Crews who look after ground-mounted solar plants wash the modules with poles and hoses, and lose most of the day to walking and climbing. They need a radio-controlled, tracked cleaning robot with one brush head, which two people set on a row of framed modules and steer from the ground. Water comes through a trailing hose from a pump below. The robot carries its own battery.

It must stop by itself at the edge of the glass, and no metal may touch the glass. The brush head must come off without tools for transport, and worn bristles must be changed on site with hand tools. It works wet, dusty and in full sun, where dark parts reach 70 °C. On slopes from 15° it is tied to a safety rope.

The maker is a small metalworking shop that assembles by hand. It has no moulding machines and little money for tooling.

| Need | Target or limit |
|---|---|
| Volume | 300 a year |
| Width cleaned in one pass | at least 1.0 m |
| Overall width, to lie across a van | at most 1.35 m |
| Height, to slide under the van's shelf | at most 300 mm |
| Mass, ready to work | at most 42 kg |
| Speed | at least 25 m/min |
| Slope | 20° |
| Step between modules | 40 mm |
| Gap between tables | 200 mm |
| Work on one charge | 8 h, 24 V |
| Hose | pulls 50 N from behind or ahead, hangs with 25 N, up to 6 bar |
| Fall on 0.5 m of slack rope | 3.1 kN |
| Sealing of electrics | IP65 |
| Build cost; tooling | at most €5,000; at most €15,000 |

The designer's answer:

**What the slope and the hose ask for**

I start with the worst climb. My mass budget is 33.5 kg, but a tally of the parts comes nearer 37.6 kg, so I size with 369 N. On 20° the weight pulls back with 369 × sin 20° = 126 N, and the hose adds 50 N: 176 N in all.

Each track gets a 120 W, 3,000 r/min brushless motor with a 30:1 planetary gearbox, rated 9.7 N m. The 32-tooth wheels have a pitch radius of 50.9 mm, so one track pulls 190 N and both pull 381 N. At 100 r/min and 320 mm a turn the robot runs 32 m/min. A 40:1 gearbox would pull harder but run only 24 m/min, under the target. A 0.5 N m spring brake on each motor holds about 295 N at its track, before gear losses.

Grip is tighter than power. With a friction of 0.6 on wet glass and about 60 N of the head's weight on its own wheels, the tracks hold 0.6 × 309 × cos 20° = 174 N. That is 2 N short, so I ask for a soft wet-grip tread with a friction of at least 0.7, which holds 203 N. Brush and blade drag as well, and at its rated 3.4 N m the roller alone would take 3.4 / 0.065 = 52 N, more than the 27 N left, so the tread must be tested with the brush running.

**Keeping a nose-heavy machine on its tracks**

A metre of brush in front makes the robot nose-heavy. I put the two gear motors end to end in the tail and the 5.5 kg pack just ahead of them. Moving the pack 100 mm forward would shift the centre of mass by 5.5 / 37.6 × 100 = 15 mm, out of the 98 mm that I estimate it lies behind the idlers.

The brush motor follows the same thinking. On the roller's end it would stay inside the width limit, but its 1.5 kg would sit 143 mm further forward. It therefore lies behind the beam and drives the roller by a 15 mm toothed belt.

A hose that drags over the body would catch on the handles. A stainless lance on a swivel carries it instead. The lance reaches 692 mm from the swivel's axis, and the body's rear corners are about 650 mm away, so the hose hangs clear behind. The lance lies at 252 mm, 45 mm clear of the lid and no higher, because height adds tipping moment and the van's shelf limits it. The 14 × 2.5 tube sees 25 N × 612 mm / 223 mm³ = 69 MPa at its weld.

**A brush that follows the glass**

A head fixed to the body is simplest, but its roller is 295 mm ahead of the idlers. When the body pitches 5°, the brush would move 26 mm, more than the whole depth of bristle in contact. So the head hinges on two pins and rides on a 60 mm gauge wheel at each end. Three holes for each wheel set the bristles about 15, 17.5 or 20 mm deep and so take up wear. Stop screws hold the head up where its wheels run off the glass. Acetal skids beside the wheels, about 9 mm above the glass with new bristles, touch before metal does.

The pins are pull-ring plungers, so two pins, one plug and one push-in hose free the head without tools. The roller is an aluminium tube with eleven keyed 100 mm segments. For new bristles the right end plate comes off with four screws, a cross screw comes out, and the segments slide off; the drive stays in place.

The roller turns at 300 r/min with 3.4 N m. Six fan nozzles spray the glass just ahead of it, and a rubber blade in the beam's lower slot wipes behind.

**Frame, tracks and a dry tub**

Two 6 mm plates of 6061 carry the tracks, tied by a cross bar in front and a 25 × 40 mm bar behind. I could hang each drive wheel on its gearbox shaft, but the track's centre is 68 mm from the gearbox face, and 190 N there bends the shaft with 13 N m at every turn. A fixed hollow spindle takes the wheel's bearings instead, and a 15 mm half shaft through it carries torque only.

Drive wheels and idlers are the same part, sawn from an extruded toothed section: 1,200 a year share one die. Each idler slides 20 mm back, so that the endless belt slips on, and an M6 screw draws it forward.

The rope's eye sits in the middle of the rear bar. Taken as simply supported, the bar bends with 3,100 N × 380 mm / 4 = 294 N m. At the eye's hole 30 × 25 mm remains, which gives 94 MPa against a yield of 240. Each of the four M6 end screws sees 775 N of shear.

Sealing the whole body would mean sealing round the tracks. I seal only a welded tub of 2 mm 5052. The shell's rim is screwed down onto sixteen standoffs, which set the squeeze of a sponge gasket from 7 to 5 mm. The lid closes on a soft hollow seal, cables leave through glands, a grommet and a sealed socket, and a membrane vent lets the tub breathe.

An injection mould for a shell this size would not fit the tooling budget. Shell and lid are vacuum formed over simple tools, in 3 mm ASA and PC, and trimmed on a router. Flat parts are laser cut, and hood and covers are folded from 1.2 mm sheet to keep the nose light.

**Stopping, wiring and building it**

Four laser sensors look down at the corners. The front pair is 103 mm ahead of the idlers. Running down 20° at 0.53 m/s, with the head already past the edge and its weight back on the tracks, grip leaves 9.81 × (0.7 × cos 20° − sin 20°) = 3.1 m/s² of braking: 45 mm of travel, plus the reaction time. A hose that pulls from ahead takes 50 / 37.6 = 1.3 m/s² of the braking, and the travel grows to about 79 mm. That leaves 24 mm, or 45 ms, for the reaction time, and nothing at a friction of 0.65, where the travel is 107 mm. The brush runs out past the edge even before, and there such a pull tips the robot: missed. So the front pair must move to the head and look at least 200 mm past its wheels, plus the reaction time, to keep them on the glass: they then carry the head, so even the better tread brakes with only 203 − 176 = 27 N. At a friction of 0.65 that falls to 13 N and the travel passes 400 mm, so it must be measured on wet glass before the sensors are placed. In reverse down 20°, a hose that pulls from behind leaves the same 27 N and takes the same 200 mm, but the rear pair looks only about 106 mm past the drive wheels: missed. Reverse must be held to half speed, which takes about 50 mm plus the reaction time. Moving the front pair costs longer wiring, a second plug to pull by hand, as the head's first has no free pins, and a pass along each edge. A stop button on the frame cuts the drives' contactor and sets the brakes. The brush motor has a single round cable through the head's plug, and the 8 mm hose is clipped under the hood.

The tub is welded first. Then come side plates, motors, rear bar, wheels and belts, then the electrics from above, the cross bar with swivel and head mounts, the battery, the shell and the lid. The head is built on its own beam and pushed on, and the lance is screwed in last. The pack comes out through the hatch under the lid, with the lance turned aside.

**Check against the brief**

- Cleaned width: met, 1,100 mm of bristle.
- Overall width: met, about 1,217 mm over the screw heads.
- Height: met, about 265 mm at the hose coupler.
- Mass: 33.5 kg budgeted and 37.6 kg tallied, both under 42; to be weighed. Lifting with the head on is missed: it hangs nose down, so the handles must reach forward over the centre of mass, 83 mm ahead of their middle. Moved that far, their front feet stand where the deck arches down, and a screw of each bracket falls in a side plate's window, so a level seat and a new bracket have to be worked out. Until then, the head should come off first.
- Speed: met forwards, 32 m/min at rated motor speed; reverse is held to 16, under the target.
- 20° slope: the motors have twice the pull needed; grip has 27 N to spare at the tread's 0.7, but the brush may take more, up to 52 N. On a climb the roller must therefore turn the way the wheels do, not against them as drawn, so that it pulls uphill; this is to be tested with the brush running.
- 40 mm step: missed going up. The skids lift the head only from 6° to 3.2°. There the gauge wheels' axles stand 87 − 35.7 × cos 3.2° − 206 × sin 3.2° = 40 mm high, level with the step's edge, and a free wheel can't roll up it. The skids must reach lower ahead of the wheels, and the climb is then to be tested. The hood's lip hangs at about 53 mm with new bristles and 47 at the next setting; at the last, 87 − 2 × cos 8° − 309 × sin 8° = 42 mm still clears the step, but 1.5 mm of wear on the gauge wheels uses that up, so they must be replaced sooner. A lip 12 mm lower would hang at about 35 and 30 mm at the two worn settings, and metal could then meet a module's frame. The front bar and end plates behind the lip and the skids' toes are raised with it. Only rubber, nylon and acetal meet the glass.
- 200 mm gap: to be tested. The centre of mass passes the near edge while the idlers are still about 100 mm short of the far one. The nose then sinks until the head's upper stops put load on its wheels, which are already across.
- 8 hours: to be tested. The 1,200 Wh pack allows 150 W on average; with all three motors at their rating it lasts at most 3.3 hours.
- Hose: static strength is met in the lance and the swivel's stem, with stresses under 70 MPa against a yield of about 200, and to be tested in the lance's nipple and the pedestal, as is fatigue at the lance's weld; valve and push-in fittings are rated 8 bar or more. Pulled from ahead, the hose tips the robot with 50 × 0.252 + 25 × 0.736 = 31 N m. I estimate that it bears 52 N m on the level and 38 on 20°, but only 23 with the head out past the lower edge of a 15° slope. Missed there: the hose must not be pulled from ahead until the moved sensors keep the head on the glass.
- Rope: met for a pull straight back; the eye is rated 400 kg. A sideways pull is to be tested.
- Stopping at edges: missed on 15° and steeper with the hose pulled from ahead, and in reverse down 20° with it pulled from behind, otherwise to be tested.
- IP65: to be tested.
- Parts at 70 °C: to be tested. The black wheels grow by about 37 mm × 50 K × 0.000013 = 0.024 mm more than their bearings, which the 0.025 mm press fit only just covers. At the loose end of the P7 bore's and the bearing's tolerances the fit is only 0.006 mm, so the outer rings must also be bonded in. Lithium packs are usually limited to about 60 °C: the heat in the tub must be measured, and the dark lid made white if the pack gets hotter.
- Removal of the head and change of bristles: met as described.
- Volume, cost and tooling: not timed or costed. Assembly times and quotes must be set against the €5,000 and €15,000 before release. The formed shell, the shared wheel section, laser-cut plates and mount blocks that fit either side serve them.

In the model that follows, the front sensors, the skids and the handles are still to be changed: all three hold up its release, as do the roller's direction, the reverse speed and the bearings' fit.

design.py (build123d, millimetres) builds the pieces and their assembly, and ends with product, the parts list, where each made piece names the folder of its shop programs. Its other words: bodies: what moves as one, the first standing still; joins: how the copies of a body hold; joints: a tree, each at 0 in the pose drawn; stops: copies that meet at the end of a range; couples: gears, screws, belts and cables; rolls: how it runs on the floor; cables: drawn only; order: each copy with the way it comes from, and how far; show: about six seconds of the product at work; along: threaded on before the wire is fixed; yearly: how many are made in a year; spec: the ratings, loads, sizes and flows of such a product; drives: what moves each axis; tools: tool points with their payload. Part 1 of 5:

FILE: design.py
"""Tracked solar panel cleaning robot with one brush head. x to its right, y forward to the brush, z up from the glass."""

import math
from functools import cache

from build123d import *


# ---- Shell and lid
SKIN = 3  # wall of the formed shell and lid
DECK_Z, DECK_FLAT = 140, (-100, 130)  # the deck is level under the handles and arches down to both ends
DECK_R_REAR, DECK_R_FRONT = 1150, 800
SHELL_X, SHELL_REAR, SHELL_FRONT = 272, -330, 341
SHELL_DRAFT, SHELL_CORNER, SHELL_EDGE = 3, 12, 8
SKIRT_LOW, SKIRT_HIGH, SKIRT_TAIL, SKIRT_NOSE, SKIRT_R = 62, 102, 92, 280, 60
SKIRT_ARCH = (-165, -112, 88, 140)  # where the cut-out between the wheels leaves and reaches its levels
SKIRT_RISE = (-327, -297)  # between these the skirt rises to the tail
EAR_X, EAR_LOW = 221, (114, 106)  # the ears over the head mounts: inner edge, and lower edge at root and tip
BAY_Y, BAY_R, BAY_FLOOR, LIP_LOW, LIP_EDGE = 301, 6, 90, 100, 5  # between the ears the deck turns down into a lip; the floor of this bay is trimmed away
NOTCHES, NOTCH_R = ((141, 264), (100, 240)), 4  # half width and y of the steps in the front edge
SHELL_SCREW, DISH_D = (201, 282), 14
RIM_Z, RIM_DRAFT, RIM_EDGE, RIM_FOOT, RIM_LAND = 150, 5, 4, 3, 3
LID_X, LID_REAR, LID_FRONT, LID_WAIST = 199, -300, 230, -25
LID_SIDE_R, LID_REAR_R, LID_FRONT_R = 1100, 62, 102
LID_GASKET, LID_GAP, TUB_GASKET, TUB_GAP = (7, 6), 4, (10, 7), 5  # width and thickness of the sponge gaskets, and the gaps that squeeze them by about 30%
GASKET_IN = 4  # the middle of the lid's gasket from the lid's edge
LID_Z = RIM_Z + LID_GAP
LID_BRIM, LID_BAND = 7, (16, 15)  # the flat brim that lies on the gasket; inset and rise of the straight band within it
LID_CROWN = ((30, 27), (52, 36), (78, 41), (108, 44), (140, 45.5), (172, 46))  # inset and rise above the edge
LOCK_Y, LOCK_Z, LOCK_SEAT, LOCK_D, LOCK_L, LOCK_CAM = 166, LID_Z + 43, 22, 12, 30, 27
KEEPER_X, KEEPER_W, KEEPER_T, KEEPER_HOLES, KEEPER_Z = 110, 27, 2, 9, 139  # two keepers hold the lid's rear edge down
KEEPER_EDGE, KEEPER_BAR = 5.5, 4  # metal below the studs and above the window
KEEPER_SHIM = (3.2, 7, 0.5)  # ISO 7089 M3 washers hold each keeper off the formed wall
KEEPER_WINDOW, KEEPER_PLAY, LID_TONGUE, LID_TONGUE_R = (19, 8), 0.1, (16, 9), (4.5, 4)  # the lid hooks in by two tongues: width and length, radii at root and tip
LID_HOOK, LID_TILT = 30, 86  # it hooks in and out at the first angle, where its brim clears the gasket, and meets the keepers at the second
GUIDE, GUIDE_X = (20, 16.8, 10), LID_X - 22.5  # stick-on buffers that centre the lid from inside
LAMP_TURN, LAMP_Z, LAMP_D = 24, 136, 6  # the edge lamp sits that many degrees round the rim's left rear corner
HANDLE_X, HANDLE_Y, HANDLE_SPAN, HANDLE_H, HANDLE_R, HANDLE_OVAL, HANDLE_PAD = 222, 14, 200, 50, 26, (28, 20), (36, 28, 2)
BRACKET_T, BRACKET_L, BRACKET_OUT, BRACKET_LOW, BRACKET_SCREWS = 3, 226, 236, 66, (60, 80)  # under each handle; screws' offset and height
BUTTON_X, BUTTON_Y, BUTTON_ZS, BUTTON_D, SKIRT_SLOT = 269, -282, (94, 65), 16, 24  # stop button and main switch stand on the frame, in a slot of the right skirt

# ---- Tub and frame
TUB_T, TUB_X, TUB_LOW = 2, 166, 20  # inside half width
TUB_TOP = RIM_Z - SKIN - TUB_GAP - TUB_T
TUB_SIDE, TUB_FRONT = (-242, 150), (109, 206)  # inside corners of its six walls; the rear one lies within the tracks' round
FLOOR_Z, HATCH_IN, HATCH_R = TUB_LOW + TUB_T, 20, 12
FLANGE, LUG_IN, LUG_W, LUG_SPACING = (6, 8), 13, 14, (90, 102, 62)  # the flange outside and inside the walls; its lugs, and their spacing along sides, rear and front
STANDOFF, RIM_HOLE, RIM_WASHER = (4.2, 10), 6, (3.2, 9, 0.8)  # the shell is screwed down to M3 standoffs, which set the gasket's squeeze and let the plastic grow; ISO 7093 washers
PLATE_X, PLATE_T, PLATE_Y, PLATE_Z = 190, 6, (-300, 292), (16, 105)  # side plates
PLATE_OUT, PLATE_CHIN, PLATE_TAIL = PLATE_X + PLATE_T, 46, 10  # beyond the wheels the plate stays above a 40 mm step; the chamfer at its tail
PLATE_KEEL, PLATE_RISE = 27, 48  # how far past each axle it begins to rise, and reaches its chin
PLATE_WINDOWS = ((-114, 69, 104, 48), (14, 71, 92, 44), (104, 62, 36, 56))  # y, z, length and height
SPACER_D, SPACER_L, SPACERS = 18, PLATE_X - TUB_X - TUB_T, ((-4, 34), (137, 84))
BAR_X, BAR_Y, BAR_T = 262, (242, 292), 15  # cross bar
BAR_Z = PLATE_Z[1] + BAR_T
CORNER_W, CORNER_Y, CORNER_LOW, CORNER_SCREWS, CORNER_SCREW_Z = 20, (247, 287), 45, (256, 278), 74
TIE, TIE_AT, TIE_SCREWS = (25, 40), (-261.5, 68), 20  # the rear bar: section, middle, and spacing of the two screws in each end
EYE, EYE_THREAD, ROPE_PULL = (45, 25, 25, 8), (10, 17), 3100  # its eye for the safety rope: outside, inside, collar and its height; the pull of a fall on 0.5 m of slack

# ---- Running gear
TRACK_X, TRACK_W, TRACK_PITCH, WHEEL_TEETH = 234, 60, 10, 32  # T10 belt
BELT_BACK, BELT_TOOTH, TREAD_T, TREAD_GROOVE, RIB = 2, (5.3, 3.5, 2.5), 5, (4, 2), (8, 5)  # tooth root, tip and height
WHEEL_D, WHEEL_W = 100, 61
WHEEL_GAP = (6.6, 3.4, 50)  # the T10 pulley gap of DIN 7721, form N: width, depth and angle
WHEEL_RIM, WHEEL_HUB, SPOKES, SPOKE_T, SPOKE_BOSS = 85, (30, 45), 6, 2.5, 10  # the extruded section: inside of the rim, inside and outside of the hub
WHEEL_X, CORD_R = TRACK_X - WHEEL_W / 2, WHEEL_TEETH * TRACK_PITCH / 2 / math.pi
WHEEL_Z, DRIVE_Y, IDLER_Y = WHEEL_D / 2 + BELT_BACK + TREAD_T, -205, 195
GROOVE_W = RIB[0] + 1
WHEEL_BEARING, WHEEL_SEATS, WHEEL_WAIST, WHEEL_MOUTH = (25, 37, 7), (205, 234), 33, 39  # 6805 and where they begin
WHEEL_PCD, DRIVE_PIN = 62, (4, 12)  # cover screws, and the spring pins that take the torque from hub to cover to wheel
COVER_D, COVER_T = 106, 2.5
SPINDLE_D, SPINDLE_PILOT, SPINDLE_COLLAR, SPINDLE_STEP, SPINDLE_END, SPINDLE_BORE = 72, 40, 28, 202, 244, 16
SEAL, SEAL_X = (15, 26, 7), 192  # lip seal on the half shaft
SOCKET_D, SOCKET_X, SOCKET_DEEP = 22, (171, 191), 18  # the half shaft's socket for the gearbox
HUB_L, HUB_PCD, HUB_KEY = 19, 27, (5, 16, 3, 2.3)  # DIN 6885 key: width, length, depth in shaft and hub
IDLER_SPIGOT, IDLER_TRAVEL, TENSION_Y, TENSION_DEEP = 16, (-20, 5), (IDLER_Y - 12, IDLER_Y + 46), 31  # 16 back lets the belt's rib pass over the wheels
ROLLER_D, ROLLER_X, ROLLER_YS = 38, (205, 263), (-80, 72)
ROLLER_Z = TREAD_T + BELT_BACK + BELT_TOOTH[2] + ROLLER_D / 2
ROLLER_BEARING, ROLLER_SEATS, ROLLER_WAIST, AXLE_D, ROLLER_PLAY = (12, 28, 8), (205, 250), 25, (20, 16), 0.3  # 6001, with end play
GEARBOX, MOTOR, MOTOR_PCD, MOTOR_PILOT, MOTOR_SHAFT = (60, 50), (57, 74), 60, (32, 4), (12, 22)  # frame and length
SHAFT_KEY, TRACK_RATIO = (4, 14, 2.5, 1.8), 30  # DIN 6885 key on 12 mm shafts
BRAKE_D, BRAKE_L, BRAKE_PCD, BRAKE_BORE, BRAKE_DISC = 46, 25, 40, 6, (33, 4)
BRAKE_X = TUB_X - GEARBOX[1] - MOTOR[1]

# ---- Electrics, most of them in the tub
BATTERY, BATTERY_Y, BATTERY_PLUG = (180, 200, 125), -66, (60, -110)  # hard against the motors, to balance the head
TRAY_T, TRAY_H, TRAY_PLAY, STRAP_W, STRAP_T, STRAP_Y, STRAP_Z = 2, 34, 2, 25, 1.5, -12, 44
BATTERY_Z = FLOOR_Z + TRAY_T
DRIVER, DRIVERS = (56, 76, 26), ((-133, -77), (133, 68), (-133, 68))  # left track, right track, brush
DRIVER_PORTS = {"signal": (0, 26), "power": (-14, -24), "motor": (14, -24)}
CONTACTOR, CONTACTOR_AT, FUSE, FUSE_AT, BUS, BUS_AT = (44, 36, 38), (133, -62), (24, 44, 18), (133, -135), (26, 80, 18), (0, 70)
FOOT_L, FOOT_T, PORT_H = 12, 2, 6  # mounting feet and terminals of these units
RECEIVER, RECEIVER_AT = (26, 36, 14), (92, 162)
BOARD, BOARD_AT, BOARD_Z, BOARD_INSET = (132, 76, 1.6), (0, 161), 30, 5
PLUGS = {"left driver": (-48, -31), "rear left sensor": (-33, -31), "lamp": (-22, -31), "left brake": (-12, -31), "stop": (0.5, -31), "supply": (15, -31), "right brake": (27, -31),
         "rear right sensor": (38, -31), "contactor": (50, -31), "brush driver": (-48, 31), "front left sensor": (-32, 31), "valve": (0, 24),
         "front right sensor": (14, 31), "right driver": (30, 31), "radio": (48, 31)}  # the board's sockets
PLUG_PITCH = {"VH": 3.96, "XH": 2.5, "PH": 2}  # their JST series
SENSOR, SENSOR_HOLES, SENSOR_Y, CABLE_HOLE = (15.5, 20, 34), 25, 298, 6
REAR_SENSOR, REAR_CANT = (254, -303, 92), 20  # behind each track, canted to look at the glass 23 outside it
WING_T, WING_X, WING_Y, WING_EDGE = 3, 268, -269, 14  # their brackets: sheet, outer and front end, and metal above and below the buttons
LEAD_Z, LEAD_GROMMET = sum(BUTTON_ZS) / 2, (7.2, 10, 13)  # the buttons' leads pass bracket and side plate between the bracket's screws: bore, hole and flange
GLAND_D, GLAND_Z, HEAD_SOCKET_X, HEAD_SOCKET_D = 12, 74, -62, 20
GLAND_ALONG = 0.3  # how far along the front corner walls their glands sit
REAR_GLAND_XS, REAR_GLAND_Z, GROMMET_AT = (-81, 81, 113, 145), 115, (-115, 130)  # on the rear wall: both sensors, main switch, stop button; the lamp
AERIAL_AT, AERIAL_D, AERIAL_H = (86, 260), 8, 48

# ---- Swivel and lance
SWIVEL_Y, PEDESTAL, PEDESTAL_T, PEDESTAL_FOOT, PEDESTAL_SCREWS = 260, (80, 44, 60), 4, 128, (52, 24)
PEDESTAL_Y, PEDESTAL_TOP = BAR_Y[0] + PEDESTAL[1] / 2, BAR_Z + PEDESTAL_T + PEDESTAL[2]
G14, G18, M14, M20 = (13.16, 1.337), (9.73, 0.907), (14, 1.5), (20, 1.5)  # ISO 228 pipe threads, the lance's and the stem's thread: diameter and pitch
SWIVEL_D, SWIVEL_Z, NECK_AF, NECK_Z, STEM_THREAD, STEM_NUT = 38, (201, 264), 17, (192, 199), 10, (27, 6)  # two thin nuts clamp the stem to the pedestal
SWIVEL_BEARING, SWIVEL_SEATS, STEM_SHOULDER = (15, 32, 9), (205, 224), 18.5  # 6002
STEM_STEP, STEM_D, STEM_TOP, STEM_BORE, O_RING, O_RINGS = 235.5, 12, 245, 6, (9.5, 1.5), (239, 242.5)
SWIVEL_RELIEF, GALLERY_TOP, SPOT_FACE, NIPPLE_THREAD = (26, 236.5), 259, (20, 3), 9  # the nipple is drawn down on a spot face
LANCE_Z, LANCE_TURN, LANCE_D, LANCE_WALL, LANCE_L, LANCE_THREAD, NIPPLE_L, NIPPLE_AF, NIPPLE_COLLAR = 252, 11, 14, 2.5, 615, 12, 43, 19, (17, 6)
NIPPLE_START = SWIVEL_D / 2 - SPOT_FACE[1]
LANCE_START = NIPPLE_START + NIPPLE_L - LANCE_THREAD
VALVE, COIL, VALVE_PORT_Z, VALVE_TOP = (28, 28, 22), (22, 26, 20), 160, PEDESTAL_TOP - PEDESTAL_T - STEM_NUT[1] - 0.5
HOSE_D, FITTING_L, ELBOW_H = 8, 20, 12

# ---- Head mount
PIVOT_Y, PIVOT_Z, PIVOT_D, FLOAT = 346, 87, 8, 15
MOUNT_X, MOUNT_Y, MOUNT_H, MOUNT_SCREWS = (240, 262, 284.5), (259, 282, 362), 36, ((247, 266), (255, 284))
BUSH, STOP_PIN_BACK, PIN_DEEP = (10, 10, 15, 1), 24, 14  # outside, length, flange and its thickness
DOWEL, DOWELS, DOWEL_DEEP = (4, 20), ((257, 265), (245, 286)), 8  # locate each mount block on the cross bar
DOWEL_SLOT = (5, 4.03)  # the rear dowel stands in a slot that points at the front one: length and width
MOUNT_RAMP, FORK_PLAY = 7, 0.3  # a ramp lifts the plunger's pin, and the fork's root stops the head over the bushes
ARM_X, ARM_T, ARM_Z, ARM_TAIL = 286, 12, (53, 107), 315
ANGLE_L, ANGLE_T, ANGLE_HOLE = 30, 5, 19  # corner bracket beside each arm
STOP_ARM_X, STOP_ARM_T, STOP_ARM_TAIL, STOP_ARM_Z, STOP_SCREW_Y, STOP_SCREW_L = 125, 10, 258, (60, 76), 268, 35

# ---- Head
HEAD_X, END_T = 581, 5
END_OUT, HOOD_X = HEAD_X + END_T, HEAD_X - 1  # hood and motor cover drop in with 1 of play at each end plate
BEAM_Y, BEAM_Z, BEAM_CELL = 396, (61, 81), 20  # 20 x 40 profile with slot 6: the middles of its two cells
BEAM_REAR, BEAM_FRONT, BEAM_LOW, BEAM_TOP = BEAM_Y - BEAM_CELL / 2, BEAM_Y + BEAM_CELL / 2, BEAM_Z[0] - BEAM_CELL / 2, BEAM_Z[1] + BEAM_CELL / 2
SLOT_W, SLOT_LIP, SLOT_ROOM, SLOT_DEEP, BEAM_CORE = 6.2, 1.6, 11, 6.1, 4.2
BEAM_ANGLE, BEAM_ANGLE_SCREWS, BEAM_ANGLE_Z = (48, 22, 16, 3), (25, 40), BEAM_TOP + 14  # an angle on each end of the beam: legs, width and sheet; its screws from the end plate, and in it
HOOD_T, HOOD_TOP, HOOD_LEDGE, HOOD_CHAMFER, HOOD_BROW, HOOD_FRONT, HOOD_LIP = 1.2, 174, 118.5, 15, 580, 655, 85  # the lip clears a 40 mm step at all three settings of the gauge wheels
HOOD_TABS, TAB_LOW = ((-381, 78), (-164, 66), (0, 78), (164, 66), (381, 78)), 68  # middle and width
HOOD_STRAPS, STRAP, HOOD_SCREW_Y, HOOD_SCREW_Z = (-570, 0, 570), (20, 3), 486, 136
COVER_REAR, COVER_LOW, MOTOR_COVER_END, MOTOR_COVER_TAB, MOTOR_COVER_SCREW = 312, 58, -456, 22, (-526, 375)
COVER_TOP, TONGUE = HOOD_LEDGE + 2 * HOOD_T, (20, 368)  # the motor cover lies on the ledge, whose tongue takes its screw: width and tip
BELT_COVER_IN, BELT_COVER_NOSE, COVER_POSTS = 35, (560, 612), ((420, 76), (540, 98))
BELT_COVER_KEEL, BELT_COVER_DRAIN, SEAT_NOTCH = (505, 38.5), 2.4, (40, 10)  # its floor falls to a drain slit 10 above the skids, rises to the nose, and is notched round the bearing seat
BRUSH_Y, BRUSH_D, SEGMENT_L, SEGMENTS, TUFTS = 490, 130, 100, 11, (12, 5)  # rows and tufts in a row
BRUSH_Z = BRUSH_D / 2
SKID_T, SKID_SOLE, SKID_TOE, SKID_HEEL, SKID_PROUD = 8, (455, 535, 28), (639, 84), (416, 50), 9  # plastic skids meet the glass or a step before any metal does
SKID_SCREWS, SKID_WAIST, SKID_BACK, SKID_TOP = ((445, 52), (610, 84)), 43, 62, 94
GAUGE_D, GAUGE_W, GAUGE_PLAY, GAUGE_SLEEVE = 60, 15, 0.5, (5.3, 8, 24)  # the head rides on a gauge wheel inside each skid
GAUGE_SETTINGS = ((552, 6), (562, 7), (572, 8))  # the y of each hole for its axle, and how many degrees the head then hangs; each step takes up 2.5 of bristle wear
CORE_D, CORE_WALL, CORE_X, STUB_COLLAR, PIN_D, PIN_L, PIN_X, KEEP_X = 40, 1.5, 560, (3, 19.5), 5, 50, 553, 554.5  # a pin at the driven end, a cross screw at the other
STUB_PLUG, STUB_HOLLOW, GLUE_GAP = 54, ((33, 36), (25, 38)), 0.1  # the stubs are bonded in with epoxy; diameters and depths of their hollows
CORE_RIB, SHIELD = (4, 2), (30, 0.5)  # two ribs drive the segments: width and height; each stub shields its bearing from the spray: diameter and gap
BRUSH_BEARING, SEAT_X, SEAT_D, SEAT_FLANGE, SEAT_PCD, SEAT_RELIEF = (15, 32, 9), 576, 40, (62, 4), 52, 26  # 6002
WAVE = (26.4, 31.6, 0.4, 1.6)  # wave washer behind the drive's bearing: inside, outside, sheet and working height (3 when free)
PULLEY_TEETH, PULLEY_PITCH, PULLEY_L, PULLEY_X, PULLEY_SPAN, BRUSH_BELT_W = 24, 5, 28, 591, 145, 15  # HTD 5M, 410 long
PULLEY_D, PULLEY_HUB, PULLEY_FLANGE, HTD_TOOTH, HTD_BACK = 37.05, (27, 8), (42, 1.5), (3, 2.06), 1.74
BRUSH_MOTOR_Z, BRUSH_GEARBOX, BRUSH_MOTOR_PCD, BRUSH_SHAFT_L, BRUSH_SLIDE = 88, 38, 54, 36, 2
BRUSH_MOTOR_Y = BRUSH_Y - math.sqrt(PULLEY_SPAN**2 - (BRUSH_MOTOR_Z - BRUSH_Z) ** 2)
SQUEEGEE_X, SQUEEGEE_T, FRONT_BAR, FRONT_SCREWS = 570, 3, (10, 12), (-550, -330, -110, 110, 330, 550)
SQUEEGEE_SPACER = (4.2, 6, 2.5)  # its screws draw down on these, and squeeze the rubber by a sixth
FRONT_BLADE_LOW = 52  # the front blade only keeps the spray in: it hangs 20 above the dry glass, and 10 with worn bristles
P_CLIP, P_CLIP_XS = (6, 10, 1.2, 11, 16), (-92, -215, -430)  # for the head's cable: bore, width, band, and from the cable to the screw and to the end
HOSE_CLIP, HOSE_CLIP_YS = (8, 10, 1.2, 12, 17), (395, 470, 512)  # the same for the hose under the hood
SPRAY_X, SPRAY_DOWN, SPRAY_BODY, SPRAY_FIN, SPRAY_BORE, SPRAY_OFF = 480, 81.5, (14, 18), (10, 4), 8.8, 8  # on the hood's front slope, where the spray just passes the bristles
NOZZLES, SPRAY_SCREWS, SPRAY_INLET = (-460, -276, -92, 92, 276, 460), (-420, -180, 180, 420), -112

# ---- Screws: coarse pitch, clearance hole, key size; ISO 4762, ISO 7380 and ISO 4017 heads; ISO 10511 nuts, and the thin M6 of ISO 4035
PITCH = {3: 0.5, 4: 0.7, 5: 0.8, 6: 1, 8: 1.25, 10: 1.5}
CLEAR = {3: 3.4, 4: 4.5, 5: 5.5, 6: 6.6, 8: 9}
CAP_HEAD = {3: (5.5, 2.5), 4: (7, 3), 5: (8.5, 4), 6: (10, 5), 8: (13, 6)}
BUTTON_HEAD = {3: (5.7, 1.65, 2), 4: (7.6, 2.2, 2.5), 5: (9.5, 2.75, 3), 6: (10.5, 3.3, 4)}
HEX_HEAD = {6: (10, 4), 8: (13, 5.3)}
NUT, LOCKED_NUT_H = {3: (5.5, 2.4), 4: (7, 3.2), 5: (8, 4.7), 6: (10, 3.2)}, {3: 4, 4: 5, 5: 6.2}
CLINCH = {3: (4.2, 6.3, 1.5), 4: (5.4, 7.9, 2)}  # self-clinching nuts: hole, body and its height
WELD_FLANGE, WELD_STUD = (5.5, 0.8), (4, 10)  # ISO 13918 PT weld studs: diameter and height of the flange, and of the whole
WASHER, GLAND_H, GLAND_THREAD = (5.3, 15, 1), 22, 8  # ISO 7093 M5 washer; M12 cable gland
ON_SHAFT, IN_HUB, ON_PIN = 0.012, 0.025, 0.03  # interference: bearing rings on m5 shafts; C3 bearings in P7 aluminium hubs, which stay tight at 70 C; dowel pins
SLIP = 0.02  # play of the bearing rings that stand still under their load
LEAD_IN = 0.5  # chamfer on shafts, seats and bores
EDGE_BREAK, LONG_EDGE = 0.3, 15  # cut edges that a hand meets are broken so much; those over this length are drawn so

SIDES = (-1, 1)
RIGHT, LEFT, AHEAD, ASTERN, UP, DOWN = (1, 0, 0), (-1, 0, 0), (0, 1, 0), (0, -1, 0), (0, 0, 1), (0, 0, -1)
ON_FLOOR = (Align.CENTER, Align.CENTER, Align.MIN)
HANGING = (Align.CENTER, Align.CENTER, Align.MAX)


# ---------------------------------------------------------------- Helpers
def at(x, y, z, axis=UP, across=None):
    """A place whose z points along axis."""
    return Plane((x, y, z), x_dir=across or (UP if abs(Vector(axis).X) > 0.01 else RIGHT), z_dir=axis).location


def outward(way, x, y, z):
    """A place on the left (-1) or right (1) side, with z pointing out of the robot and x up."""
    return at(way * x, y, z, (way, 0, 0))


def inward(way, x, y, z):
    return at(way * x, y, z, (-way, 0, 0))


def upright(way, x, thick):
    """Where a plate that is drawn in side view stands, x from the middle."""
    return Plane.YZ.offset(x if way > 0 else -x - thick).location


def ring_of(diameter, count, start=0.0):
    return [(diameter / 2 * math.cos(math.radians(start + 360 * k / count)), diameter / 2 * math.sin(math.radians(start + 360 * k / count))) for k in range(count)]


def outline(corners):
    """A face through corners (x, y) or (x, y, radius)."""
    with BuildSketch(mode=Mode.PRIVATE) as shape:
        Polygon(*[c[:2] for c in corners], align=None)
        for x, y, *radius in corners:
            if radius and radius[0]:
                fillet(shape.vertices().sort_by_distance((x, y, 0))[0], radius[0])
    face = shape.face()
    return face if face.normal_at().Z > 0 else -face


def strip(points, t):
    """The section of a sheet, bent at an inner radius of t: one face runs through the points and the metal lies to their left."""
    points = [Vector(p) for p in points]
    normals = [Vector(0, 0, 1).cross(b - a).normalized() for a, b in zip(points, points[1:])]
    near, far = [], []
    for p, before, after in zip(points, normals[:1] + normals, normals + normals[-1:]):
        q, turn = p + (before + after) * (t / (1 + before.dot(after))), before.cross(after).Z
        radii = (0, 0) if abs(turn) < 1e-9 else (2 * t, t) if turn > 0 else (t, 2 * t)
        near.append((p.X, p.Y, radii[0]))
        far.append((q.X, q.Y, radii[1]))
    return outline(near + far[::-1])


def cut_edges(sheet):
    """The long, straight edges at which two faces of a sheet meet square."""
    normals = {}
    for face in sheet.faces():
        for edge in face.edges().filter_by(GeomType.LINE):
            normals.setdefault(edge, []).append(face.normal_at(edge.center()))
    return ShapeList(edge for edge, pair in normals.items() if edge.length > LONG_EDGE and abs(pair[0].dot(pair[-1])) < 0.1)


def brushed(folded):
    """A bent piece that is too large for the tumbler: its blank is brushed on both faces, which breaks the cut edges."""
    with BuildPart() as sheet:
        add(folded)
        chamfer(cut_edges(sheet.part), EDGE_BREAK)
    return sheet.part


def turned(profile):
    """A solid of revolution about z through corners (r, z)."""
    with BuildPart(mode=Mode.PRIVATE) as solid:
        with BuildSketch(Plane.XZ):
            add(outline(profile))
        revolve(axis=Axis.Z)
    return solid.part


def steps(z, *sections, lead=LEAD_IN):
    """Corners (r, z) of a stepped shaft or bore from z on: each section is a diameter and where it ends. Outside corners get a lead-in."""
    corners, radii = [], [0, *(d / 2 for d, _ in sections), 0]
    for before, (d, end), after in zip(radii, sections, radii[2:]):
        r, way = d / 2, math.copysign(1, end - z)
        corners += [(r - lead, z), (r, z + way * lead)] if lead and r - before > lead else [(r, z)]
        corners += [(r, end - way * lead), (r - lead, end)] if lead and r - after > lead else [(r, end)]
        z = end
    return corners


def shaft(z, *sections, lead=LEAD_IN):
    return turned([(0, z), *steps(z, *sections, lead=lead), (0, sections[-1][1])])


def bore(z, *sections):
    """The room of a stepped bore that opens at z and narrows inward, with a lead-in at each step."""
    corners, start = [], z
    for d, end in sections:
        way = math.copysign(LEAD_IN, end - z)
        wide = corners and corners[-1][0] < d / 2 + LEAD_IN + 1e-6
        corners += ([(corners[-1][0], z)] if wide else [(d / 2 + LEAD_IN, z)])[bool(wide):] + [(d / 2, z + way), (d / 2, end)]
        z = end
    return turned([(0, start), *corners, (0, z)])


@cache
def tapped(d, depth, pitch=None):
    """A blind tapped hole below z = 0, drilled three pitches deeper."""
    pitch = pitch or PITCH[d]
    return shaft(0, (d, -depth), (round(d - pitch, 1), -depth - 3 * pitch), lead=0)


@cache
def drilled(d, depth):
    """A plain hole below z = 0."""
    return shaft(0, (d, -depth), lead=0)


def drill_point(d):
    """The cone that a 140 degree drill leaves above z = 0."""
    return turned([(0, 0), (d / 2, 0), (0, d / 2 * math.tan(math.radians(20)))])


def keyway(key, d):
    """The room for a key in a shaft of diameter d along z: on +x, about z = 0."""
    with BuildPart(mode=Mode.PRIVATE) as room:
        with BuildSketch(Plane.YZ.offset(d / 2 - key[2])):
            SlotOverall(key[1], key[0], rotation=90)
        extrude(amount=key[0])
    return room.part


# ---------------------------------------------------------------- Shell and lid
def deck_z(y, below=0):
    """Height of the arched deck at y, or of a surface that much below it."""
    past, r = (DECK_FLAT[0] - y, DECK_R_REAR) if y < 0 else (y - DECK_FLAT[1], DECK_R_FRONT)
    return DECK_Z - r + math.sqrt((r - below) ** 2 - max(past, 0) ** 2)


def lid_corner(y_edge, radius, step=0.0):
    """Centre of the corner arc that joins a straight end at y_edge to the barrelled side, and the point where it meets the side."""
    hub = Vector(LID_X - LID_SIDE_R, LID_WAIST)
    y = y_edge - math.copysign(radius, y_edge - LID_WAIST)
    centre = Vector(hub.X + math.sqrt((LID_SIDE_R - step - radius) ** 2 - (y - LID_WAIST) ** 2), y)
    return centre, centre + (centre - hub).normalized() * radius


def lid_outline(inset=0.0, shrink=0.0):
    """The lid's plan with barrelled sides, inset all round; shrink closes it further, toward the crown."""
    rest, step = 1 - shrink / (LID_X - inset), inset + shrink
    rear, front = LID_REAR + step, LID_FRONT - step
    (a, a_side), (b, b_side) = lid_corner(rear, (LID_REAR_R - inset) * rest, step), lid_corner(front, (LID_FRONT_R - inset) * rest, step)
    with BuildSketch(mode=Mode.PRIVATE) as plan:
        with BuildLine():
            for way in (1, -1):
                TangentArc((way * a.X, rear), (way * a_side.X, a_side.Y), tangent=(way, 0))
                ThreePointArc((way * a_side.X, a_side.Y), (way * (LID_X - step), LID_WAIST), (way * b_side.X, b_side.Y))
                TangentArc((way * b.X, front), (way * b_side.X, b_side.Y), tangent=(way, 0))
            Line((-a.X, rear), (a.X, rear))
            Line((-b.X, front), (b.X, front))
        make_face()
    return plan.face()


def tub_outline(inset=0.0):
    """The tub's six-sided plan, inset from the inside of its walls."""
    half = [(TUB_X, TUB_SIDE[0]), (TUB_X, TUB_SIDE[1]), TUB_FRONT]
    with BuildSketch(mode=Mode.PRIVATE) as plan:
        Polygon(*half, *[(-x, y) for x, y in half[::-1]], align=None)
        offset(amount=-inset, kind=Kind.INTERSECTION)
    return plan.face()


def lugs():
    """Places on the tub's walls, with x pointing inward to a screw of the rim."""
    side, rear, front = LUG_SPACING
    return [*(at(way * TUB_X, TUB_SIDE[0] + LUG_IN + k * side, 0, UP, (-way, 0, 0)) for way in SIDES for k in range(5)),
            *(at(way * rear / 2, TUB_SIDE[0], 0, UP, AHEAD) for way in SIDES), *(at((k - 1.5) * front, TUB_FRONT[1], 0, UP, ASTERN) for k in range(4))]


RIM_SCREWS = [tuple((lug * Pos(LUG_IN, 0)).position)[:2] for lug in lugs()]


def hatch():
    """The opening under the lid."""
    with BuildSketch(mode=Mode.PRIVATE) as plan:
        add(tub_outline(HATCH_IN))
        fillet(plan.vertices(), HATCH_R)
    return plan.face()


def handle_feet():
    return [(way * HANDLE_X, HANDLE_Y + end * HANDLE_SPAN / 2) for way in SIDES for end in SIDES]


def on_rim(x, y, heading, z):
    """A place on the rim's outer wall at height z, square to it, by the point of the lid's edge above it and the way that the wall faces."""
    lean, out = math.radians(RIM_DRAFT), Vector(math.cos(math.radians(heading)), math.sin(math.radians(heading)))
    spot = Vector(x, y, z) + out * (RIM_LAND + (RIM_Z - z) * math.tan(lean))
    return Plane(spot, x_dir=Vector(UP).cross(out), z_dir=out * math.cos(lean) + Vector(0, 0, math.sin(lean))).location


STOP_PLACE, SWITCH_PLACE = (at(BUTTON_X, BUTTON_Y, z, RIGHT, AHEAD) for z in BUTTON_ZS)


def keeper_holes():
    return [on_rim(way * KEEPER_X + end * KEEPER_HOLES / 2, LID_REAR, -90, KEEPER_Z) for way in SIDES for end in SIDES]


def lamp_place():
    centre, turn = lid_corner(LID_REAR, LID_REAR_R)[0], math.radians(LAMP_TURN)
    return on_rim(-centre.X - LID_REAR_R * math.sin(turn), centre.Y - LID_REAR_R * math.cos(turn), -90 - LAMP_TURN, LAMP_Z)


@cache
def shell_body(wall=0.0, foot=SKIRT_LOW - 8, nose=SHELL_FRONT + 10, rim_edge=RIM_EDGE):
    """The shell's outside as a solid, or with a wall, the room inside it."""
    lean, tail = math.tan(math.radians(SHELL_DRAFT)), SHELL_REAR - 20
    with BuildPart(mode=Mode.PRIVATE) as body:
        for z in (foot, DECK_Z + 5):
            out = (DECK_Z - z) * lean - wall
            with BuildSketch(Plane.XY.offset(z)) as plan:
                Polygon((-SHELL_X - out, SHELL_REAR - out), (SHELL_X + out, SHELL_REAR - out), (SHELL_X + out, nose), (-SHELL_X - out, nose), align=None)
                fillet(plan.vertices().group_by(Axis.Y)[0], SHELL_CORNER + out)
        loft(ruled=True)
        with BuildSketch(Plane.YZ):
            with BuildLine():
                level = Line((DECK_FLAT[0], DECK_Z - wall), (DECK_FLAT[1], DECK_Z - wall))
                rear = TangentArc(level @ 0, (tail, deck_z(tail, wall)), tangent=(-1, 0))
                front = TangentArc(level @ 1, (nose + 5, deck_z(nose + 5, wall)), tangent=(1, 0))
                Polyline(rear @ 1, (tail, 0), (nose + 5, 0), front @ 1)
            make_face()
        extrude(amount=2 * SHELL_X, both=True, mode=Mode.INTERSECT)
        rim = [e for e in body.edges() if e.bounding_box().min.Z > SKIRT_TAIL and (abs(e.center().X) > SHELL_X / 2 or e.center().Y < SHELL_REAR + SHELL_CORNER)]
        fillet(rim, SHELL_EDGE - wall)
        for z in (BAY_FLOOR - wall, DECK_Z + 5):
            out = (z - LIP_LOW) * lean + wall
            with BuildSketch(Plane.XY.offset(z)) as bay:
                Polygon((-EAR_X - out, BAY_Y - out), (EAR_X + out, BAY_Y - out), (EAR_X + out, nose + 5), (-EAR_X - out, nose + 5), align=None)
                fillet(bay.vertices().group_by(Axis.Y)[0], BAY_R + out)
        loft(ruled=True, mode=Mode.SUBTRACT)
        fillet([e for e in body.edges(Select.NEW) if e.bounding_box().min.Z > BAY_FLOOR + 1], LIP_EDGE - wall)
    top, low, lean = RIM_Z - wall, SKIRT_HIGH, math.tan(math.radians(RIM_DRAFT))
    with BuildPart(mode=Mode.PRIVATE) as collar:
        for z in (low, top):
            with BuildSketch(Plane.XY.offset(z)):
                add(lid_outline(wall - RIM_LAND - (RIM_Z - z) * lean))
        loft(ruled=True)
        fillet(collar.edges().group_by(Axis.Z)[-1], rim_edge - wall)
    with BuildPart(mode=Mode.PRIVATE) as whole:
        add(body.part)
        add(collar.part)
        fillet(whole.edges(Select.NEW), RIM_FOOT + wall)
        with Locations(*[(way * SHELL_SCREW[0], SHELL_SCREW[1], BAR_Z + SKIN - wall) for way in SIDES]):  # two shallow dishes seat the deck on the cross bar
            Cone(DISH_D / 2 + wall / 4, DISH_D / 2 + wall / 4 + 17, 10, align=ON_FLOOR, mode=Mode.SUBTRACT)
    return whole.part


def skirt_line():
    """Corners of the skirt's lower edge, from the tail to the ear: y, z and radius."""
    a, b, c, d = SKIRT_ARCH
    return [(SHELL_REAR - 10, SKIRT_TAIL, 0), (SKIRT_RISE[0], SKIRT_TAIL, NOTCH_R), (SKIRT_RISE[1], SKIRT_LOW, SKIRT_R / 2), (a, SKIRT_LOW, SKIRT_R), (b, SKIRT_HIGH, SKIRT_R),
            (c, SKIRT_HIGH, SKIRT_R), (d, SKIRT_LOW, SKIRT_R), (SKIRT_NOSE, SKIRT_LOW, 0), (SKIRT_NOSE, EAR_LOW[0], NOTCH_R), (SHELL_FRONT, EAR_LOW[1], 0), (SHELL_FRONT + 20, EAR_LOW[1], 0)]


def under_skirt(way):
    """In side view, what is trimmed off below a skirt. The right one is slotted, so that it lifts off past the buttons and takes no push."""
    with BuildSketch(mode=Mode.PRIVATE) as waste:
        add(outline([*skirt_line(), (SHELL_FRONT + 20, 0), (SHELL_REAR - 10, 0)]))
        if way > 0:
            with Locations((BUTTON_Y, BUTTON_ZS[1])):
                SlotCenterToCenter(2 * (BUTTON_ZS[0] - BUTTON_ZS[1]), SKIRT_SLOT, rotation=90)
            fillet([v for v in waste.vertices() if abs(abs(v.X - BUTTON_Y) - SKIRT_SLOT / 2) < 0.01 and v.Y < LEAD_Z], NOTCH_R)
    return waste.face()


def notch_line():
    """Corners of the stepped front edge, from left to right: x, y and radius."""
    half, last = [], SHELL_FRONT + 20
    for x, y in NOTCHES:
        half, last = half + [(x, last, 0), (x, y, NOTCH_R)], y
    return [(-x, y, r) for x, y, r in half] + half[::-1]


def make_shell():
    with BuildPart() as shell:
        add(shell_body())
        add(shell_body(SKIN, SKIRT_LOW - 10, SHELL_FRONT + 12), mode=Mode.SUBTRACT)
        split(bisect_by=Plane.XZ.offset(-SHELL_FRONT))
        for way in SIDES:
            with BuildSketch(Plane.YZ.offset(way * (EAR_X + 10))):
                add(under_skirt(way))
            extrude(amount=way * SHELL_X, mode=Mode.SUBTRACT)
        for end, low in zip(SIDES, (SKIRT_TAIL, LIP_LOW)):
            with Locations((0, end * SHELL_FRONT, low)):
                Box(2 * (EAR_X + 10), SHELL_FRONT, low, align=HANGING, mode=Mode.SUBTRACT)
        with BuildSketch():
            add(outline(notch_line()))
            add(hatch())
            with Locations(*handle_feet()):
                Circle(CLEAR[6] / 2)
            with Locations(*[(way * SHELL_SCREW[0], SHELL_SCREW[1]) for way in SIDES]):
                Circle(CLEAR[4] / 2)
            with Locations(*RIM_SCREWS):
                Circle(RIM_HOLE / 2)
        extrude(amount=2 * RIM_Z, mode=Mode.SUBTRACT)
        with Locations(*keeper_holes()):
            Cylinder(CLEAR[3] / 2, 3 * SKIN, mode=Mode.SUBTRACT)
        with Locations(lamp_place()):
            Cylinder(LAMP_D / 2 + 0.1, 3 * SKIN, mode=Mode.SUBTRACT)
    return shell.part


@cache
def lid_body(wall=0.0, below=0.0):
    """The lid's dome as a solid, or with a wall, the room inside it; below carries its band on downward."""
    rows = [(LID_BRIM, SKIN), LID_BAND, *LID_CROWN, (LID_X, LID_CROWN[-1][1])]
    slopes = [math.atan2(b[1] - a[1], b[0] - a[0]) for a, b in zip(rows, rows[1:])]
    band = lambda rise: Pos(0, 0, LID_Z + rise) * lid_outline(LID_BRIM + wall / math.sin(slopes[0]) + (rise - SKIN) / math.tan(slopes[0]))
    knee = band(LID_BAND[1] - wall * math.cos(slopes[0]))
    crown = [Pos(0, 0, LID_Z + rise - wall * math.cos(tilt)) * lid_outline(LID_BAND[0] + wall * math.sin(tilt), inset - LID_BAND[0])
             for (inset, rise), tilt in zip(LID_CROWN, [(a + b) / 2 for a, b in zip(slopes[1:], slopes[2:])])]
    with BuildPart(mode=Mode.PRIVATE) as dome:
        loft([band(-below), knee], ruled=True)
        loft([knee, *crown])
        with Locations((0, LOCK_Y, LOCK_Z - wall)):  # level seat for the lock
            Cone(LOCK_SEAT / 2 - wall / 2.5 + 24, LOCK_SEAT / 2 - wall / 2.5, 20, align=HANGING)
    return dome.part


def lid_brim():
    """The lid's plan with its two tongues."""
    (width, length), (root, tip) = LID_TONGUE, LID_TONGUE_R
    with BuildSketch(mode=Mode.PRIVATE) as brim:
        add(lid_outline())
        with Locations(*[(way * KEEPER_X, LID_REAR) for way in SIDES]):
            RectangleRounded(width, 2 * length, tip)
        fillet([v for v in brim.vertices() if abs(abs(abs(v.X) - KEEPER_X) - width / 2) < 0.01 and abs(v.Y - LID_REAR) < 1], root)
    return brim.face()


def make_lid():
    with BuildPart() as lid:
        with BuildSketch(Plane.XY.offset(LID_Z)):
            add(lid_brim())
        extrude(amount=SKIN)
        add(lid_body())
        add(lid_body(SKIN, 1), mode=Mode.SUBTRACT)
        with Locations((0, LOCK_Y, LOCK_Z)):
            Cylinder(LOCK_D / 2 + 0.1, 3 * SKIN, mode=Mode.SUBTRACT)
    return lid.part


WINDOW_TOP = (LID_Z + SKIN + KEEPER_PLAY - KEEPER_Z - KEEPER_SHIM[2] * math.sin(math.radians(RIM_DRAFT))) / math.cos(math.radians(RIM_DRAFT))
KEEPERS = [on_rim(way * KEEPER_X, LID_REAR, -90, KEEPER_Z) * Pos(0, 0, KEEPER_SHIM[2]) for way in SIDES]
LID_HINGE = (KEEPERS[0] * Pos(KEEPER_X, WINDOW_TOP)).position


def make_lid_keeper():
    """A plate on the rim's rear wall, about the middle of its studs. The lid's tongue rocks under the top of its window."""
    with BuildPart() as keeper:
        with BuildSketch():
            with Locations((0, -KEEPER_EDGE)):
                RectangleRounded(KEEPER_W, KEEPER_EDGE + WINDOW_TOP + KEEPER_BAR, 2, align=(Align.CENTER, Align.MIN))
            with Locations((0, WINDOW_TOP)):
                RectangleRounded(*KEEPER_WINDOW, 1, align=(Align.CENTER, Align.MAX), mode=Mode.SUBTRACT)
            with GridLocations(KEEPER_HOLES, 0, 2, 1):
                Circle(3 / 2, mode=Mode.SUBTRACT)  # M3 clinch studs, flush outside
        extrude(amount=KEEPER_T)
    return keeper.part


def make_lid_gasket():
    """A hollow D, glued end to end into a ring. It takes 30 N a metre to squeeze, so the lid stays flat and its key turns lightly."""
    half, high = LID_GASKET[0] / 2, LID_GASKET[1]
    with BuildPart() as gasket:
        with BuildSketch(Plane.YZ):
            with Locations((LID_REAR + GASKET_IN, 0)):
                add(outline([(-half, 0), (half, 0), (half, high, half - 0.5), (-half, high, half - 0.5)]))  # without its hollow
        sweep(path=lid_outline(GASKET_IN).outer_wire())
    return gasket.part


def make_tub_gasket():
    width, thick = TUB_GASKET
    with BuildPart() as gasket:
        with BuildSketch() as plan:
            add(tub_outline(-(width + TUB_T) / 2))
            add(tub_outline((width - TUB_T) / 2), mode=Mode.SUBTRACT)
            fillet(plan.vertices(), width / 2)
        extrude(amount=thick)
    return gasket.part


def make_handle_pad():
    with BuildPart() as pad:
        with BuildSketch():
            SlotOverall(*HANDLE_PAD[:2])
            Circle(CLEAR[6] / 2, mode=Mode.SUBTRACT)
        extrude(amount=HANDLE_PAD[2])
    return pad.part


def make_handle_bracket():
    """Drawn for the right side, about the middle of the handle. It takes the handle's lift to the side plate."""
    top = DECK_Z - SKIN
    with BuildPart() as bracket:
        with BuildSketch(Plane.XZ):
            add(strip([(BRACKET_OUT, top), (PLATE_OUT, top), (PLATE_OUT, BRACKET_LOW)], BRACKET_T))
        extrude(amount=BRACKET_L / 2, both=True)
        fillet(bracket.edges().filter_by(Axis.X).group_by(Axis.Z)[0], 8)
        with Locations(*[at(HANDLE_X, end * HANDLE_SPAN / 2, top) for end in SIDES], *[at(PLATE_OUT, end * BRACKET_SCREWS[0], BRACKET_SCREWS[1], LEFT) for end in SIDES]):
            add(drilled(CLEAR[6], BRACKET_T), mode=Mode.SUBTRACT)
    return bracket.part


# ---------------------------------------------------------------- Tub and frame
def on_corner(way, z):
    """The gland's place on the outside of a corner wall of the tub."""
    a, b = Vector(way * TUB_FRONT[0], TUB_FRONT[1]), Vector(way * TUB_X, TUB_SIDE[1])
    out = Vector(UP).cross(b - a).normalized() * way
    return at(*(a + (b - a) * GLAND_ALONG + out * TUB_T + Vector(0, 0, z)), tuple(out))


def on_front(x, z=GLAND_Z):
    return at(x, TUB_FRONT[1] + TUB_T, z, AHEAD)


def on_rear(x, z=REAR_GLAND_Z):
    return at(x, TUB_SIDE[0] - TUB_T, z, ASTERN)


REAR_GLANDS, VENT, LAMP_GROMMET = [on_rear(x) for x in REAR_GLAND_XS], on_rear(0), on_rear(*GROMMET_AT)
FRONT_GLANDS = [*(on_corner(way, PIVOT_Z) for way in SIDES), on_front(0), on_front(AERIAL_AT[0])]
UNITS = [*((DRIVER, at(*spot, FLOOR_Z)) for spot in DRIVERS), (CONTACTOR, at(*CONTACTOR_AT, FLOOR_Z)), (FUSE, at(*FUSE_AT, FLOOR_Z)), (BUS, at(*BUS_AT, FLOOR_Z, UP, ASTERN))]
STUDS = [tuple((place * Pos(0, end * (size[1] + FOOT_L) / 2)).position)[:2] for size, place in UNITS for end in SIDES]
BOARD_HOLES = [(i * (BOARD[0] / 2 - BOARD_INSET), j * (BOARD[1] / 2 - BOARD_INSET)) for i in SIDES for j in SIDES]
STANDOFFS = [(BOARD_AT[0] + x, BOARD_AT[1] + y) for x, y in BOARD_HOLES]
MOTOR_HOLES = ring_of(MOTOR_PCD, 4, 45)


def folded_tub_hull():
    out = TUB_X + TUB_T
    with BuildPart() as hull:  # floor and side walls
        with BuildSketch(Plane.XZ.offset(-TUB_SIDE[1])):
            add(strip([(-out, TUB_TOP), (-out, TUB_LOW), (out, TUB_LOW), (out, TUB_TOP)], TUB_T))
        extrude(amount=TUB_SIDE[1] - TUB_SIDE[0])
        with BuildSketch(Plane.XY.offset(TUB_LOW)):
            add(tub_outline(-TUB_T))
            Rectangle(2 * (TUB_X - TUB_T), 2 * TUB_FRONT[1], align=(Align.CENTER, Align.MIN), mode=Mode.INTERSECT)
        extrude(amount=TUB_T)
        with BuildSketch(Plane.YZ):
            with Locations((DRIVE_Y, WHEEL_Z)):
                Circle(MOTOR_PILOT[0] / 2 + 0.25)
                with Locations(*MOTOR_HOLES):
                    Circle(CLEAR[5] / 2)
            with Locations(*SPACERS):
                Circle(CLEAR[6] / 2)
        extrude(amount=out, both=True, mode=Mode.SUBTRACT)
        with BuildSketch(Plane.XY.offset(TUB_LOW)):
            with Locations(*STUDS):
                Circle(4 / 2)  # M4 clinch studs
            with Locations(*STANDOFFS):
                Circle(STANDOFF[0] / 2)  # blind M3 clinch standoffs
        extrude(amount=TUB_T, mode=Mode.SUBTRACT)
    return hull.part


def make_tub_hull():
    return brushed(folded_tub_hull())

def make_tub_front():
    """A wall of three facets, which stands on the floor between the side walls."""
    with BuildPart() as wall:
        with BuildSketch(Plane.XY.offset(FLOOR_Z)):
            add(strip([(-TUB_X, TUB_SIDE[1]), (-TUB_FRONT[0], TUB_FRONT[1]), TUB_FRONT, (TUB_X, TUB_SIDE[1])], TUB_T))
        extrude(amount=TUB_TOP - FLOOR_Z)
        for d, places in ((GLAND_D, FRONT_GLANDS), (HEAD_SOCKET_D, [on_front(HEAD_SOCKET_X)])):
            with Locations(*places):
                Cylinder(d / 2 + 0.1, 3 * TUB_T, mode=Mode.SUBTRACT)
    return wall.part


def make_tub_rear():
    """A flat plate over the hull's end."""
    out = TUB_X + TUB_T
    with BuildPart() as wall:
        with BuildSketch(Plane.XZ.offset(-TUB_SIDE[0])):
            add(outline([(-out, TUB_TOP), (-out, TUB_LOW, 2 * TUB_T), (out, TUB_LOW, 2 * TUB_T), (out, TUB_TOP)]))
        extrude(amount=TUB_T)
        for d, places in ((GLAND_D + 0.2, [*REAR_GLANDS, VENT]), (CABLE_HOLE, [LAMP_GROMMET])):
            with Locations(*places):
                add(drilled(d, TUB_T), mode=Mode.SUBTRACT)
    return wall.part


def make_tub_flange():
    """Welded all round on top of the walls. The gasket lies on it, and the rim's screws stand inside the gasket."""
    with BuildSketch() as opening:
        add(tub_outline(FLANGE[1]))
        with Locations(*lugs()):
            SlotCenterToCenter(2 * LUG_IN, LUG_W, mode=Mode.SUBTRACT)
    with BuildPart() as flange:
        with BuildSketch() as plan:
            add(tub_outline(-FLANGE[0]))
            fillet(plan.vertices(), TUB_GASKET[0] / 2)
            add(opening.sketch, mode=Mode.SUBTRACT)
            with Locations(*RIM_SCREWS):
                Circle(STANDOFF[0] / 2, mode=Mode.SUBTRACT)
        extrude(amount=TUB_T)
    return flange.part


def make_battery_tray():
    """About the middle of its underside."""
    x, y = (size / 2 + TRAY_PLAY + TRAY_T for size in BATTERY[:2])
    with BuildPart() as tray:
        for plane, half, along in ((Plane.XZ, x, y), (Plane.YZ, y, x)):
            with BuildSketch(plane):
                add(strip([(-half, TRAY_H), (-half, 0), (half, 0), (half, TRAY_H)], TRAY_T))
            extrude(amount=along - 4 * TRAY_T, both=True)
        with BuildSketch(Plane.YZ):
            with Locations((STRAP_Y - BATTERY_Y, STRAP_Z - FLOOR_Z)):
                SlotOverall(STRAP_W + 6, 4)
        extrude(amount=x, both=True, mode=Mode.SUBTRACT)
    return tray.part


TIE_HOLES, WING_SCREWS = [(TIE_AT[0], TIE_AT[1] + end * TIE_SCREWS / 2) for end in SIDES], [(BUTTON_Y, z) for z in BUTTON_ZS]


def make_side_plate():
    """In side view: its x is the robot's y, its y the height."""
    (rear, front), (low, top) = PLATE_Y, PLATE_Z
    with BuildPart() as plate:
        with BuildSketch():
            add(outline([(rear, top, 6), (rear, PLATE_CHIN + PLATE_TAIL, 6), (rear + PLATE_TAIL, PLATE_CHIN, 6), (DRIVE_Y - PLATE_RISE, PLATE_CHIN, 10), (DRIVE_Y - PLATE_KEEL, low, 20),
                         (IDLER_Y + PLATE_KEEL, low, 20), (IDLER_Y + PLATE_RISE, PLATE_CHIN, 10), (front, PLATE_CHIN, 6), (front, top, 2)]))
            for y, z, length, height in PLATE_WINDOWS:
                with Locations((y, z)):
                    RectangleRounded(length, height, 10, mode=Mode.SUBTRACT)
            with Locations((IDLER_Y + sum(IDLER_TRAVEL) / 2, WHEEL_Z)):
                SlotCenterToCenter(IDLER_TRAVEL[1] - IDLER_TRAVEL[0], IDLER_SPIGOT + 0.3, mode=Mode.SUBTRACT)
            for d, spots in ((SPINDLE_PILOT + 0.3, [(DRIVE_Y, WHEEL_Z)]), (CLEAR[5], [(DRIVE_Y + y, WHEEL_Z + z) for y, z in MOTOR_HOLES]), (CLEAR[8], [(y, ROLLER_Z) for y in ROLLER_YS]),
                             (CLEAR[6], [*SPACERS, *TIE_HOLES, *((y, CORNER_SCREW_Z) for y in CORNER_SCREWS)]),
                             (6, [(HANDLE_Y + end * BRACKET_SCREWS[0], BRACKET_SCREWS[1]) for end in SIDES]), (4, WING_SCREWS), (LEAD_GROMMET[1], [(BUTTON_Y, LEAD_Z)])):
                with Locations(*spots):
                    Circle(d / 2, mode=Mode.SUBTRACT)
        extrude(amount=PLATE_T)
    return plate.part


def canted(x, z, lean):
    """A rear sensor's place, with its top leaning to the left (1) or right (-1)."""
    turn = math.radians(lean * REAR_CANT)
    return at(x, REAR_SENSOR[1], z, ASTERN, (-math.sin(turn), 0, math.cos(turn)))


def wing_holes(way):
    return [canted(way * REAR_SENSOR[0], REAR_SENSOR[2], way) * Pos(end * SENSOR_HOLES / 2, 0) for end in SIDES]


def make_sensor_bracket():
    """On the left side plate: a wing behind the track carries the sensor."""
    _, y, z = REAR_SENSOR
    with BuildPart() as bracket:
        with BuildSketch(Plane.XY.offset(z)):
            add(strip([(-WING_X, y), (-PLATE_OUT, y), (-PLATE_OUT, WING_Y)], WING_T))
        extrude(amount=SENSOR[2] / 2, both=True)
        with Locations((-PLATE_OUT, WING_Y, BUTTON_ZS[1] - 7)):
            Box(WING_T, WING_Y - y - 3 * WING_T, z - BUTTON_ZS[1], align=(Align.MAX, Align.MAX, Align.MIN))
        across = bracket.edges().filter_by(Axis.X)
        fillet(bracket.edges().filter_by(Axis.Y).group_by(Axis.X)[0] + across.group_by(Axis.Y)[-1] + across.group_by(Axis.Z)[0], 4)
        for d, places in ((3, wing_holes(-1)), (CLEAR[4], [at(-PLATE_OUT, *screw, RIGHT) for screw in WING_SCREWS])):
            with Locations(*places):
                add(drilled(d, WING_T), mode=Mode.SUBTRACT)
    return bracket.part


def make_switch_bracket():
    """On the right side plate: a channel behind the track, with the sensor on its web and the buttons in its outer leg. Its screws are driven through the buttons' holes."""
    y = REAR_SENSOR[1]
    with BuildPart() as bracket:
        with BuildSketch(Plane.XY.offset(LEAD_Z)):
            add(strip([(PLATE_OUT, WING_Y), (PLATE_OUT, y), (BUTTON_X, y), (BUTTON_X, WING_Y)], WING_T))
        extrude(amount=BUTTON_ZS[0] - LEAD_Z + WING_EDGE, both=True)
        fillet(bracket.edges().filter_by(Axis.X).group_by(Axis.Y)[-1], 4)
        for d, places in ((3, wing_holes(1)), (CLEAR[4], [at(PLATE_OUT, *screw, LEFT) for screw in WING_SCREWS]), (LEAD_GROMMET[1], [at(PLATE_OUT, BUTTON_Y, LEAD_Z, LEFT)]),
                          (BUTTON_D + 0.2, [STOP_PLACE, SWITCH_PLACE])):
            with Locations(*places):
                add(drilled(d, WING_T), mode=Mode.SUBTRACT)
    return bracket.part


def make_tub_spacer():
    with BuildPart() as spacer:
        add(shaft(0, (SPACER_D, SPACER_L)))
        Hole(6 / 2)  # M6
    return spacer.part


TIE_ENDS = [outward(way, PLATE_X, 0, end * TIE_SCREWS / 2) for way in SIDES for end in SIDES]


def make_rear_bar():
    """Along x, about its own middle. It ties the side plates and anchors the safety rope: a fall bends it with 94 MPa at the eye's hole, against a yield of 240."""
    with BuildPart() as bar:
        Box(2 * PLATE_X, *TIE)
        with Locations(*TIE_ENDS):
            add(tapped(6, 22), mode=Mode.SUBTRACT)
        with Locations(at(0, -TIE[0] / 2, 0, ASTERN)):
            Hole(EYE_THREAD[0] / 2)  # M10
    return bar.part


PEDESTAL_HOLES = [(i * PEDESTAL_SCREWS[0] / 2, PEDESTAL_Y + j * PEDESTAL_SCREWS[1] / 2) for i in SIDES for j in SIDES]
CORNER_X = PLATE_X - CORNER_W / 2
BAR_DOWELS, BAR_SCREWS = ([(way * x, y) for way in SIDES for x, y in spots] for spots in (DOWELS, MOUNT_SCREWS))
CSK_D = 13.44  # ISO 10642 M6 head


def make_cross_bar():
    with BuildPart() as bar:
        with Locations((0, sum(BAR_Y) / 2, BAR_Z)):
            Box(2 * BAR_X, BAR_Y[1] - BAR_Y[0], BAR_T, align=HANGING)
        with Locations(*[(way * CORNER_X, y, BAR_Z) for way in SIDES for y in CORNER_SCREWS]):
            CounterSinkHole(CLEAR[6] / 2, CSK_D / 2, counter_sink_angle=90)
        for d, spots in ((6, [AERIAL_AT, *BAR_SCREWS]), (4, [(way * SHELL_SCREW[0], SHELL_SCREW[1]) for way in SIDES]),
                         (CLEAR[5], PEDESTAL_HOLES), (CABLE_HOLE + 1, [(0, SWIVEL_Y)]), (DOWEL[0] - ON_PIN, BAR_DOWELS)):
            with Locations(*[(x, y, BAR_Z) for x, y in spots]):
                Hole(d / 2)
    return bar.part


def make_corner_block():
    """Joins side plate and cross bar, and anchors the tension screw; about its own middle in x."""
    with BuildPart() as block:
        with Locations((0, sum(CORNER_Y) / 2, CORNER_LOW)):
            Box(CORNER_W, CORNER_Y[1] - CORNER_Y[0], PLATE_Z[1] - CORNER_LOW, align=ON_FLOOR)
        with Locations(*[(0, y, PLATE_Z[1]) for y in CORNER_SCREWS]):
            add(tapped(6, 13), mode=Mode.SUBTRACT)
        with Locations(*[at(CORNER_W / 2, y, CORNER_SCREW_Z, RIGHT) for y in CORNER_SCREWS]):
            Hole(6 / 2)  # M6
        with Locations(at(0, CORNER_Y[1], WHEEL_Z, AHEAD)):
            Hole(CLEAR[6] / 2)
    return block.part


def make_tension_block():
    with BuildPart() as block:
        with Locations((0, sum(TENSION_Y) / 2, WHEEL_Z)):
            Box(CORNER_W, TENSION_Y[1] - TENSION_Y[0], CORNER_W + 10)
        with Locations(at(CORNER_W / 2, IDLER_Y, WHEEL_Z, RIGHT)):
            Hole(CLEAR[8] / 2)
        with Locations(at(0, TENSION_Y[1], WHEEL_Z, AHEAD)):
            add(tapped(6, TENSION_DEEP), mode=Mode.SUBTRACT)
    return block.part


def mount_outline():
    (inner, step, outer), (rear, wing, front) = MOUNT_X, MOUNT_Y
    return [(inner, rear, 2), (step, rear, 2), (step, wing, 7), (outer, wing, 2), (outer, front - MOUNT_RAMP, 2), (outer - MOUNT_RAMP, front, 2), (step + 4, front, 2), (inner, SENSOR_Y + 12, 10)]


MOUNT_SEATS = [(BUSH[0], PIN_DEEP, at(MOUNT_X[2], PIVOT_Y, 0, RIGHT)), (PIVOT_D - ON_PIN, PIN_DEEP, at(MOUNT_X[2], PIVOT_Y - STOP_PIN_BACK, 0, RIGHT)),
               *((DOWEL[0] + SLIP, DOWEL_DEEP + 2, at(*DOWELS[1], end * MOUNT_H / 2, (0, 0, end))) for end in SIDES)]  # reamed holes: diameter, depth and place
MOUNT_SLOTS, MOUNT_SLOT_DEEP = [at(*DOWELS[0], end * MOUNT_H / 2, (0, 0, end), Vector(DOWELS[1]) - Vector(DOWELS[0])) for end in SIDES], DOWEL_DEEP + 1
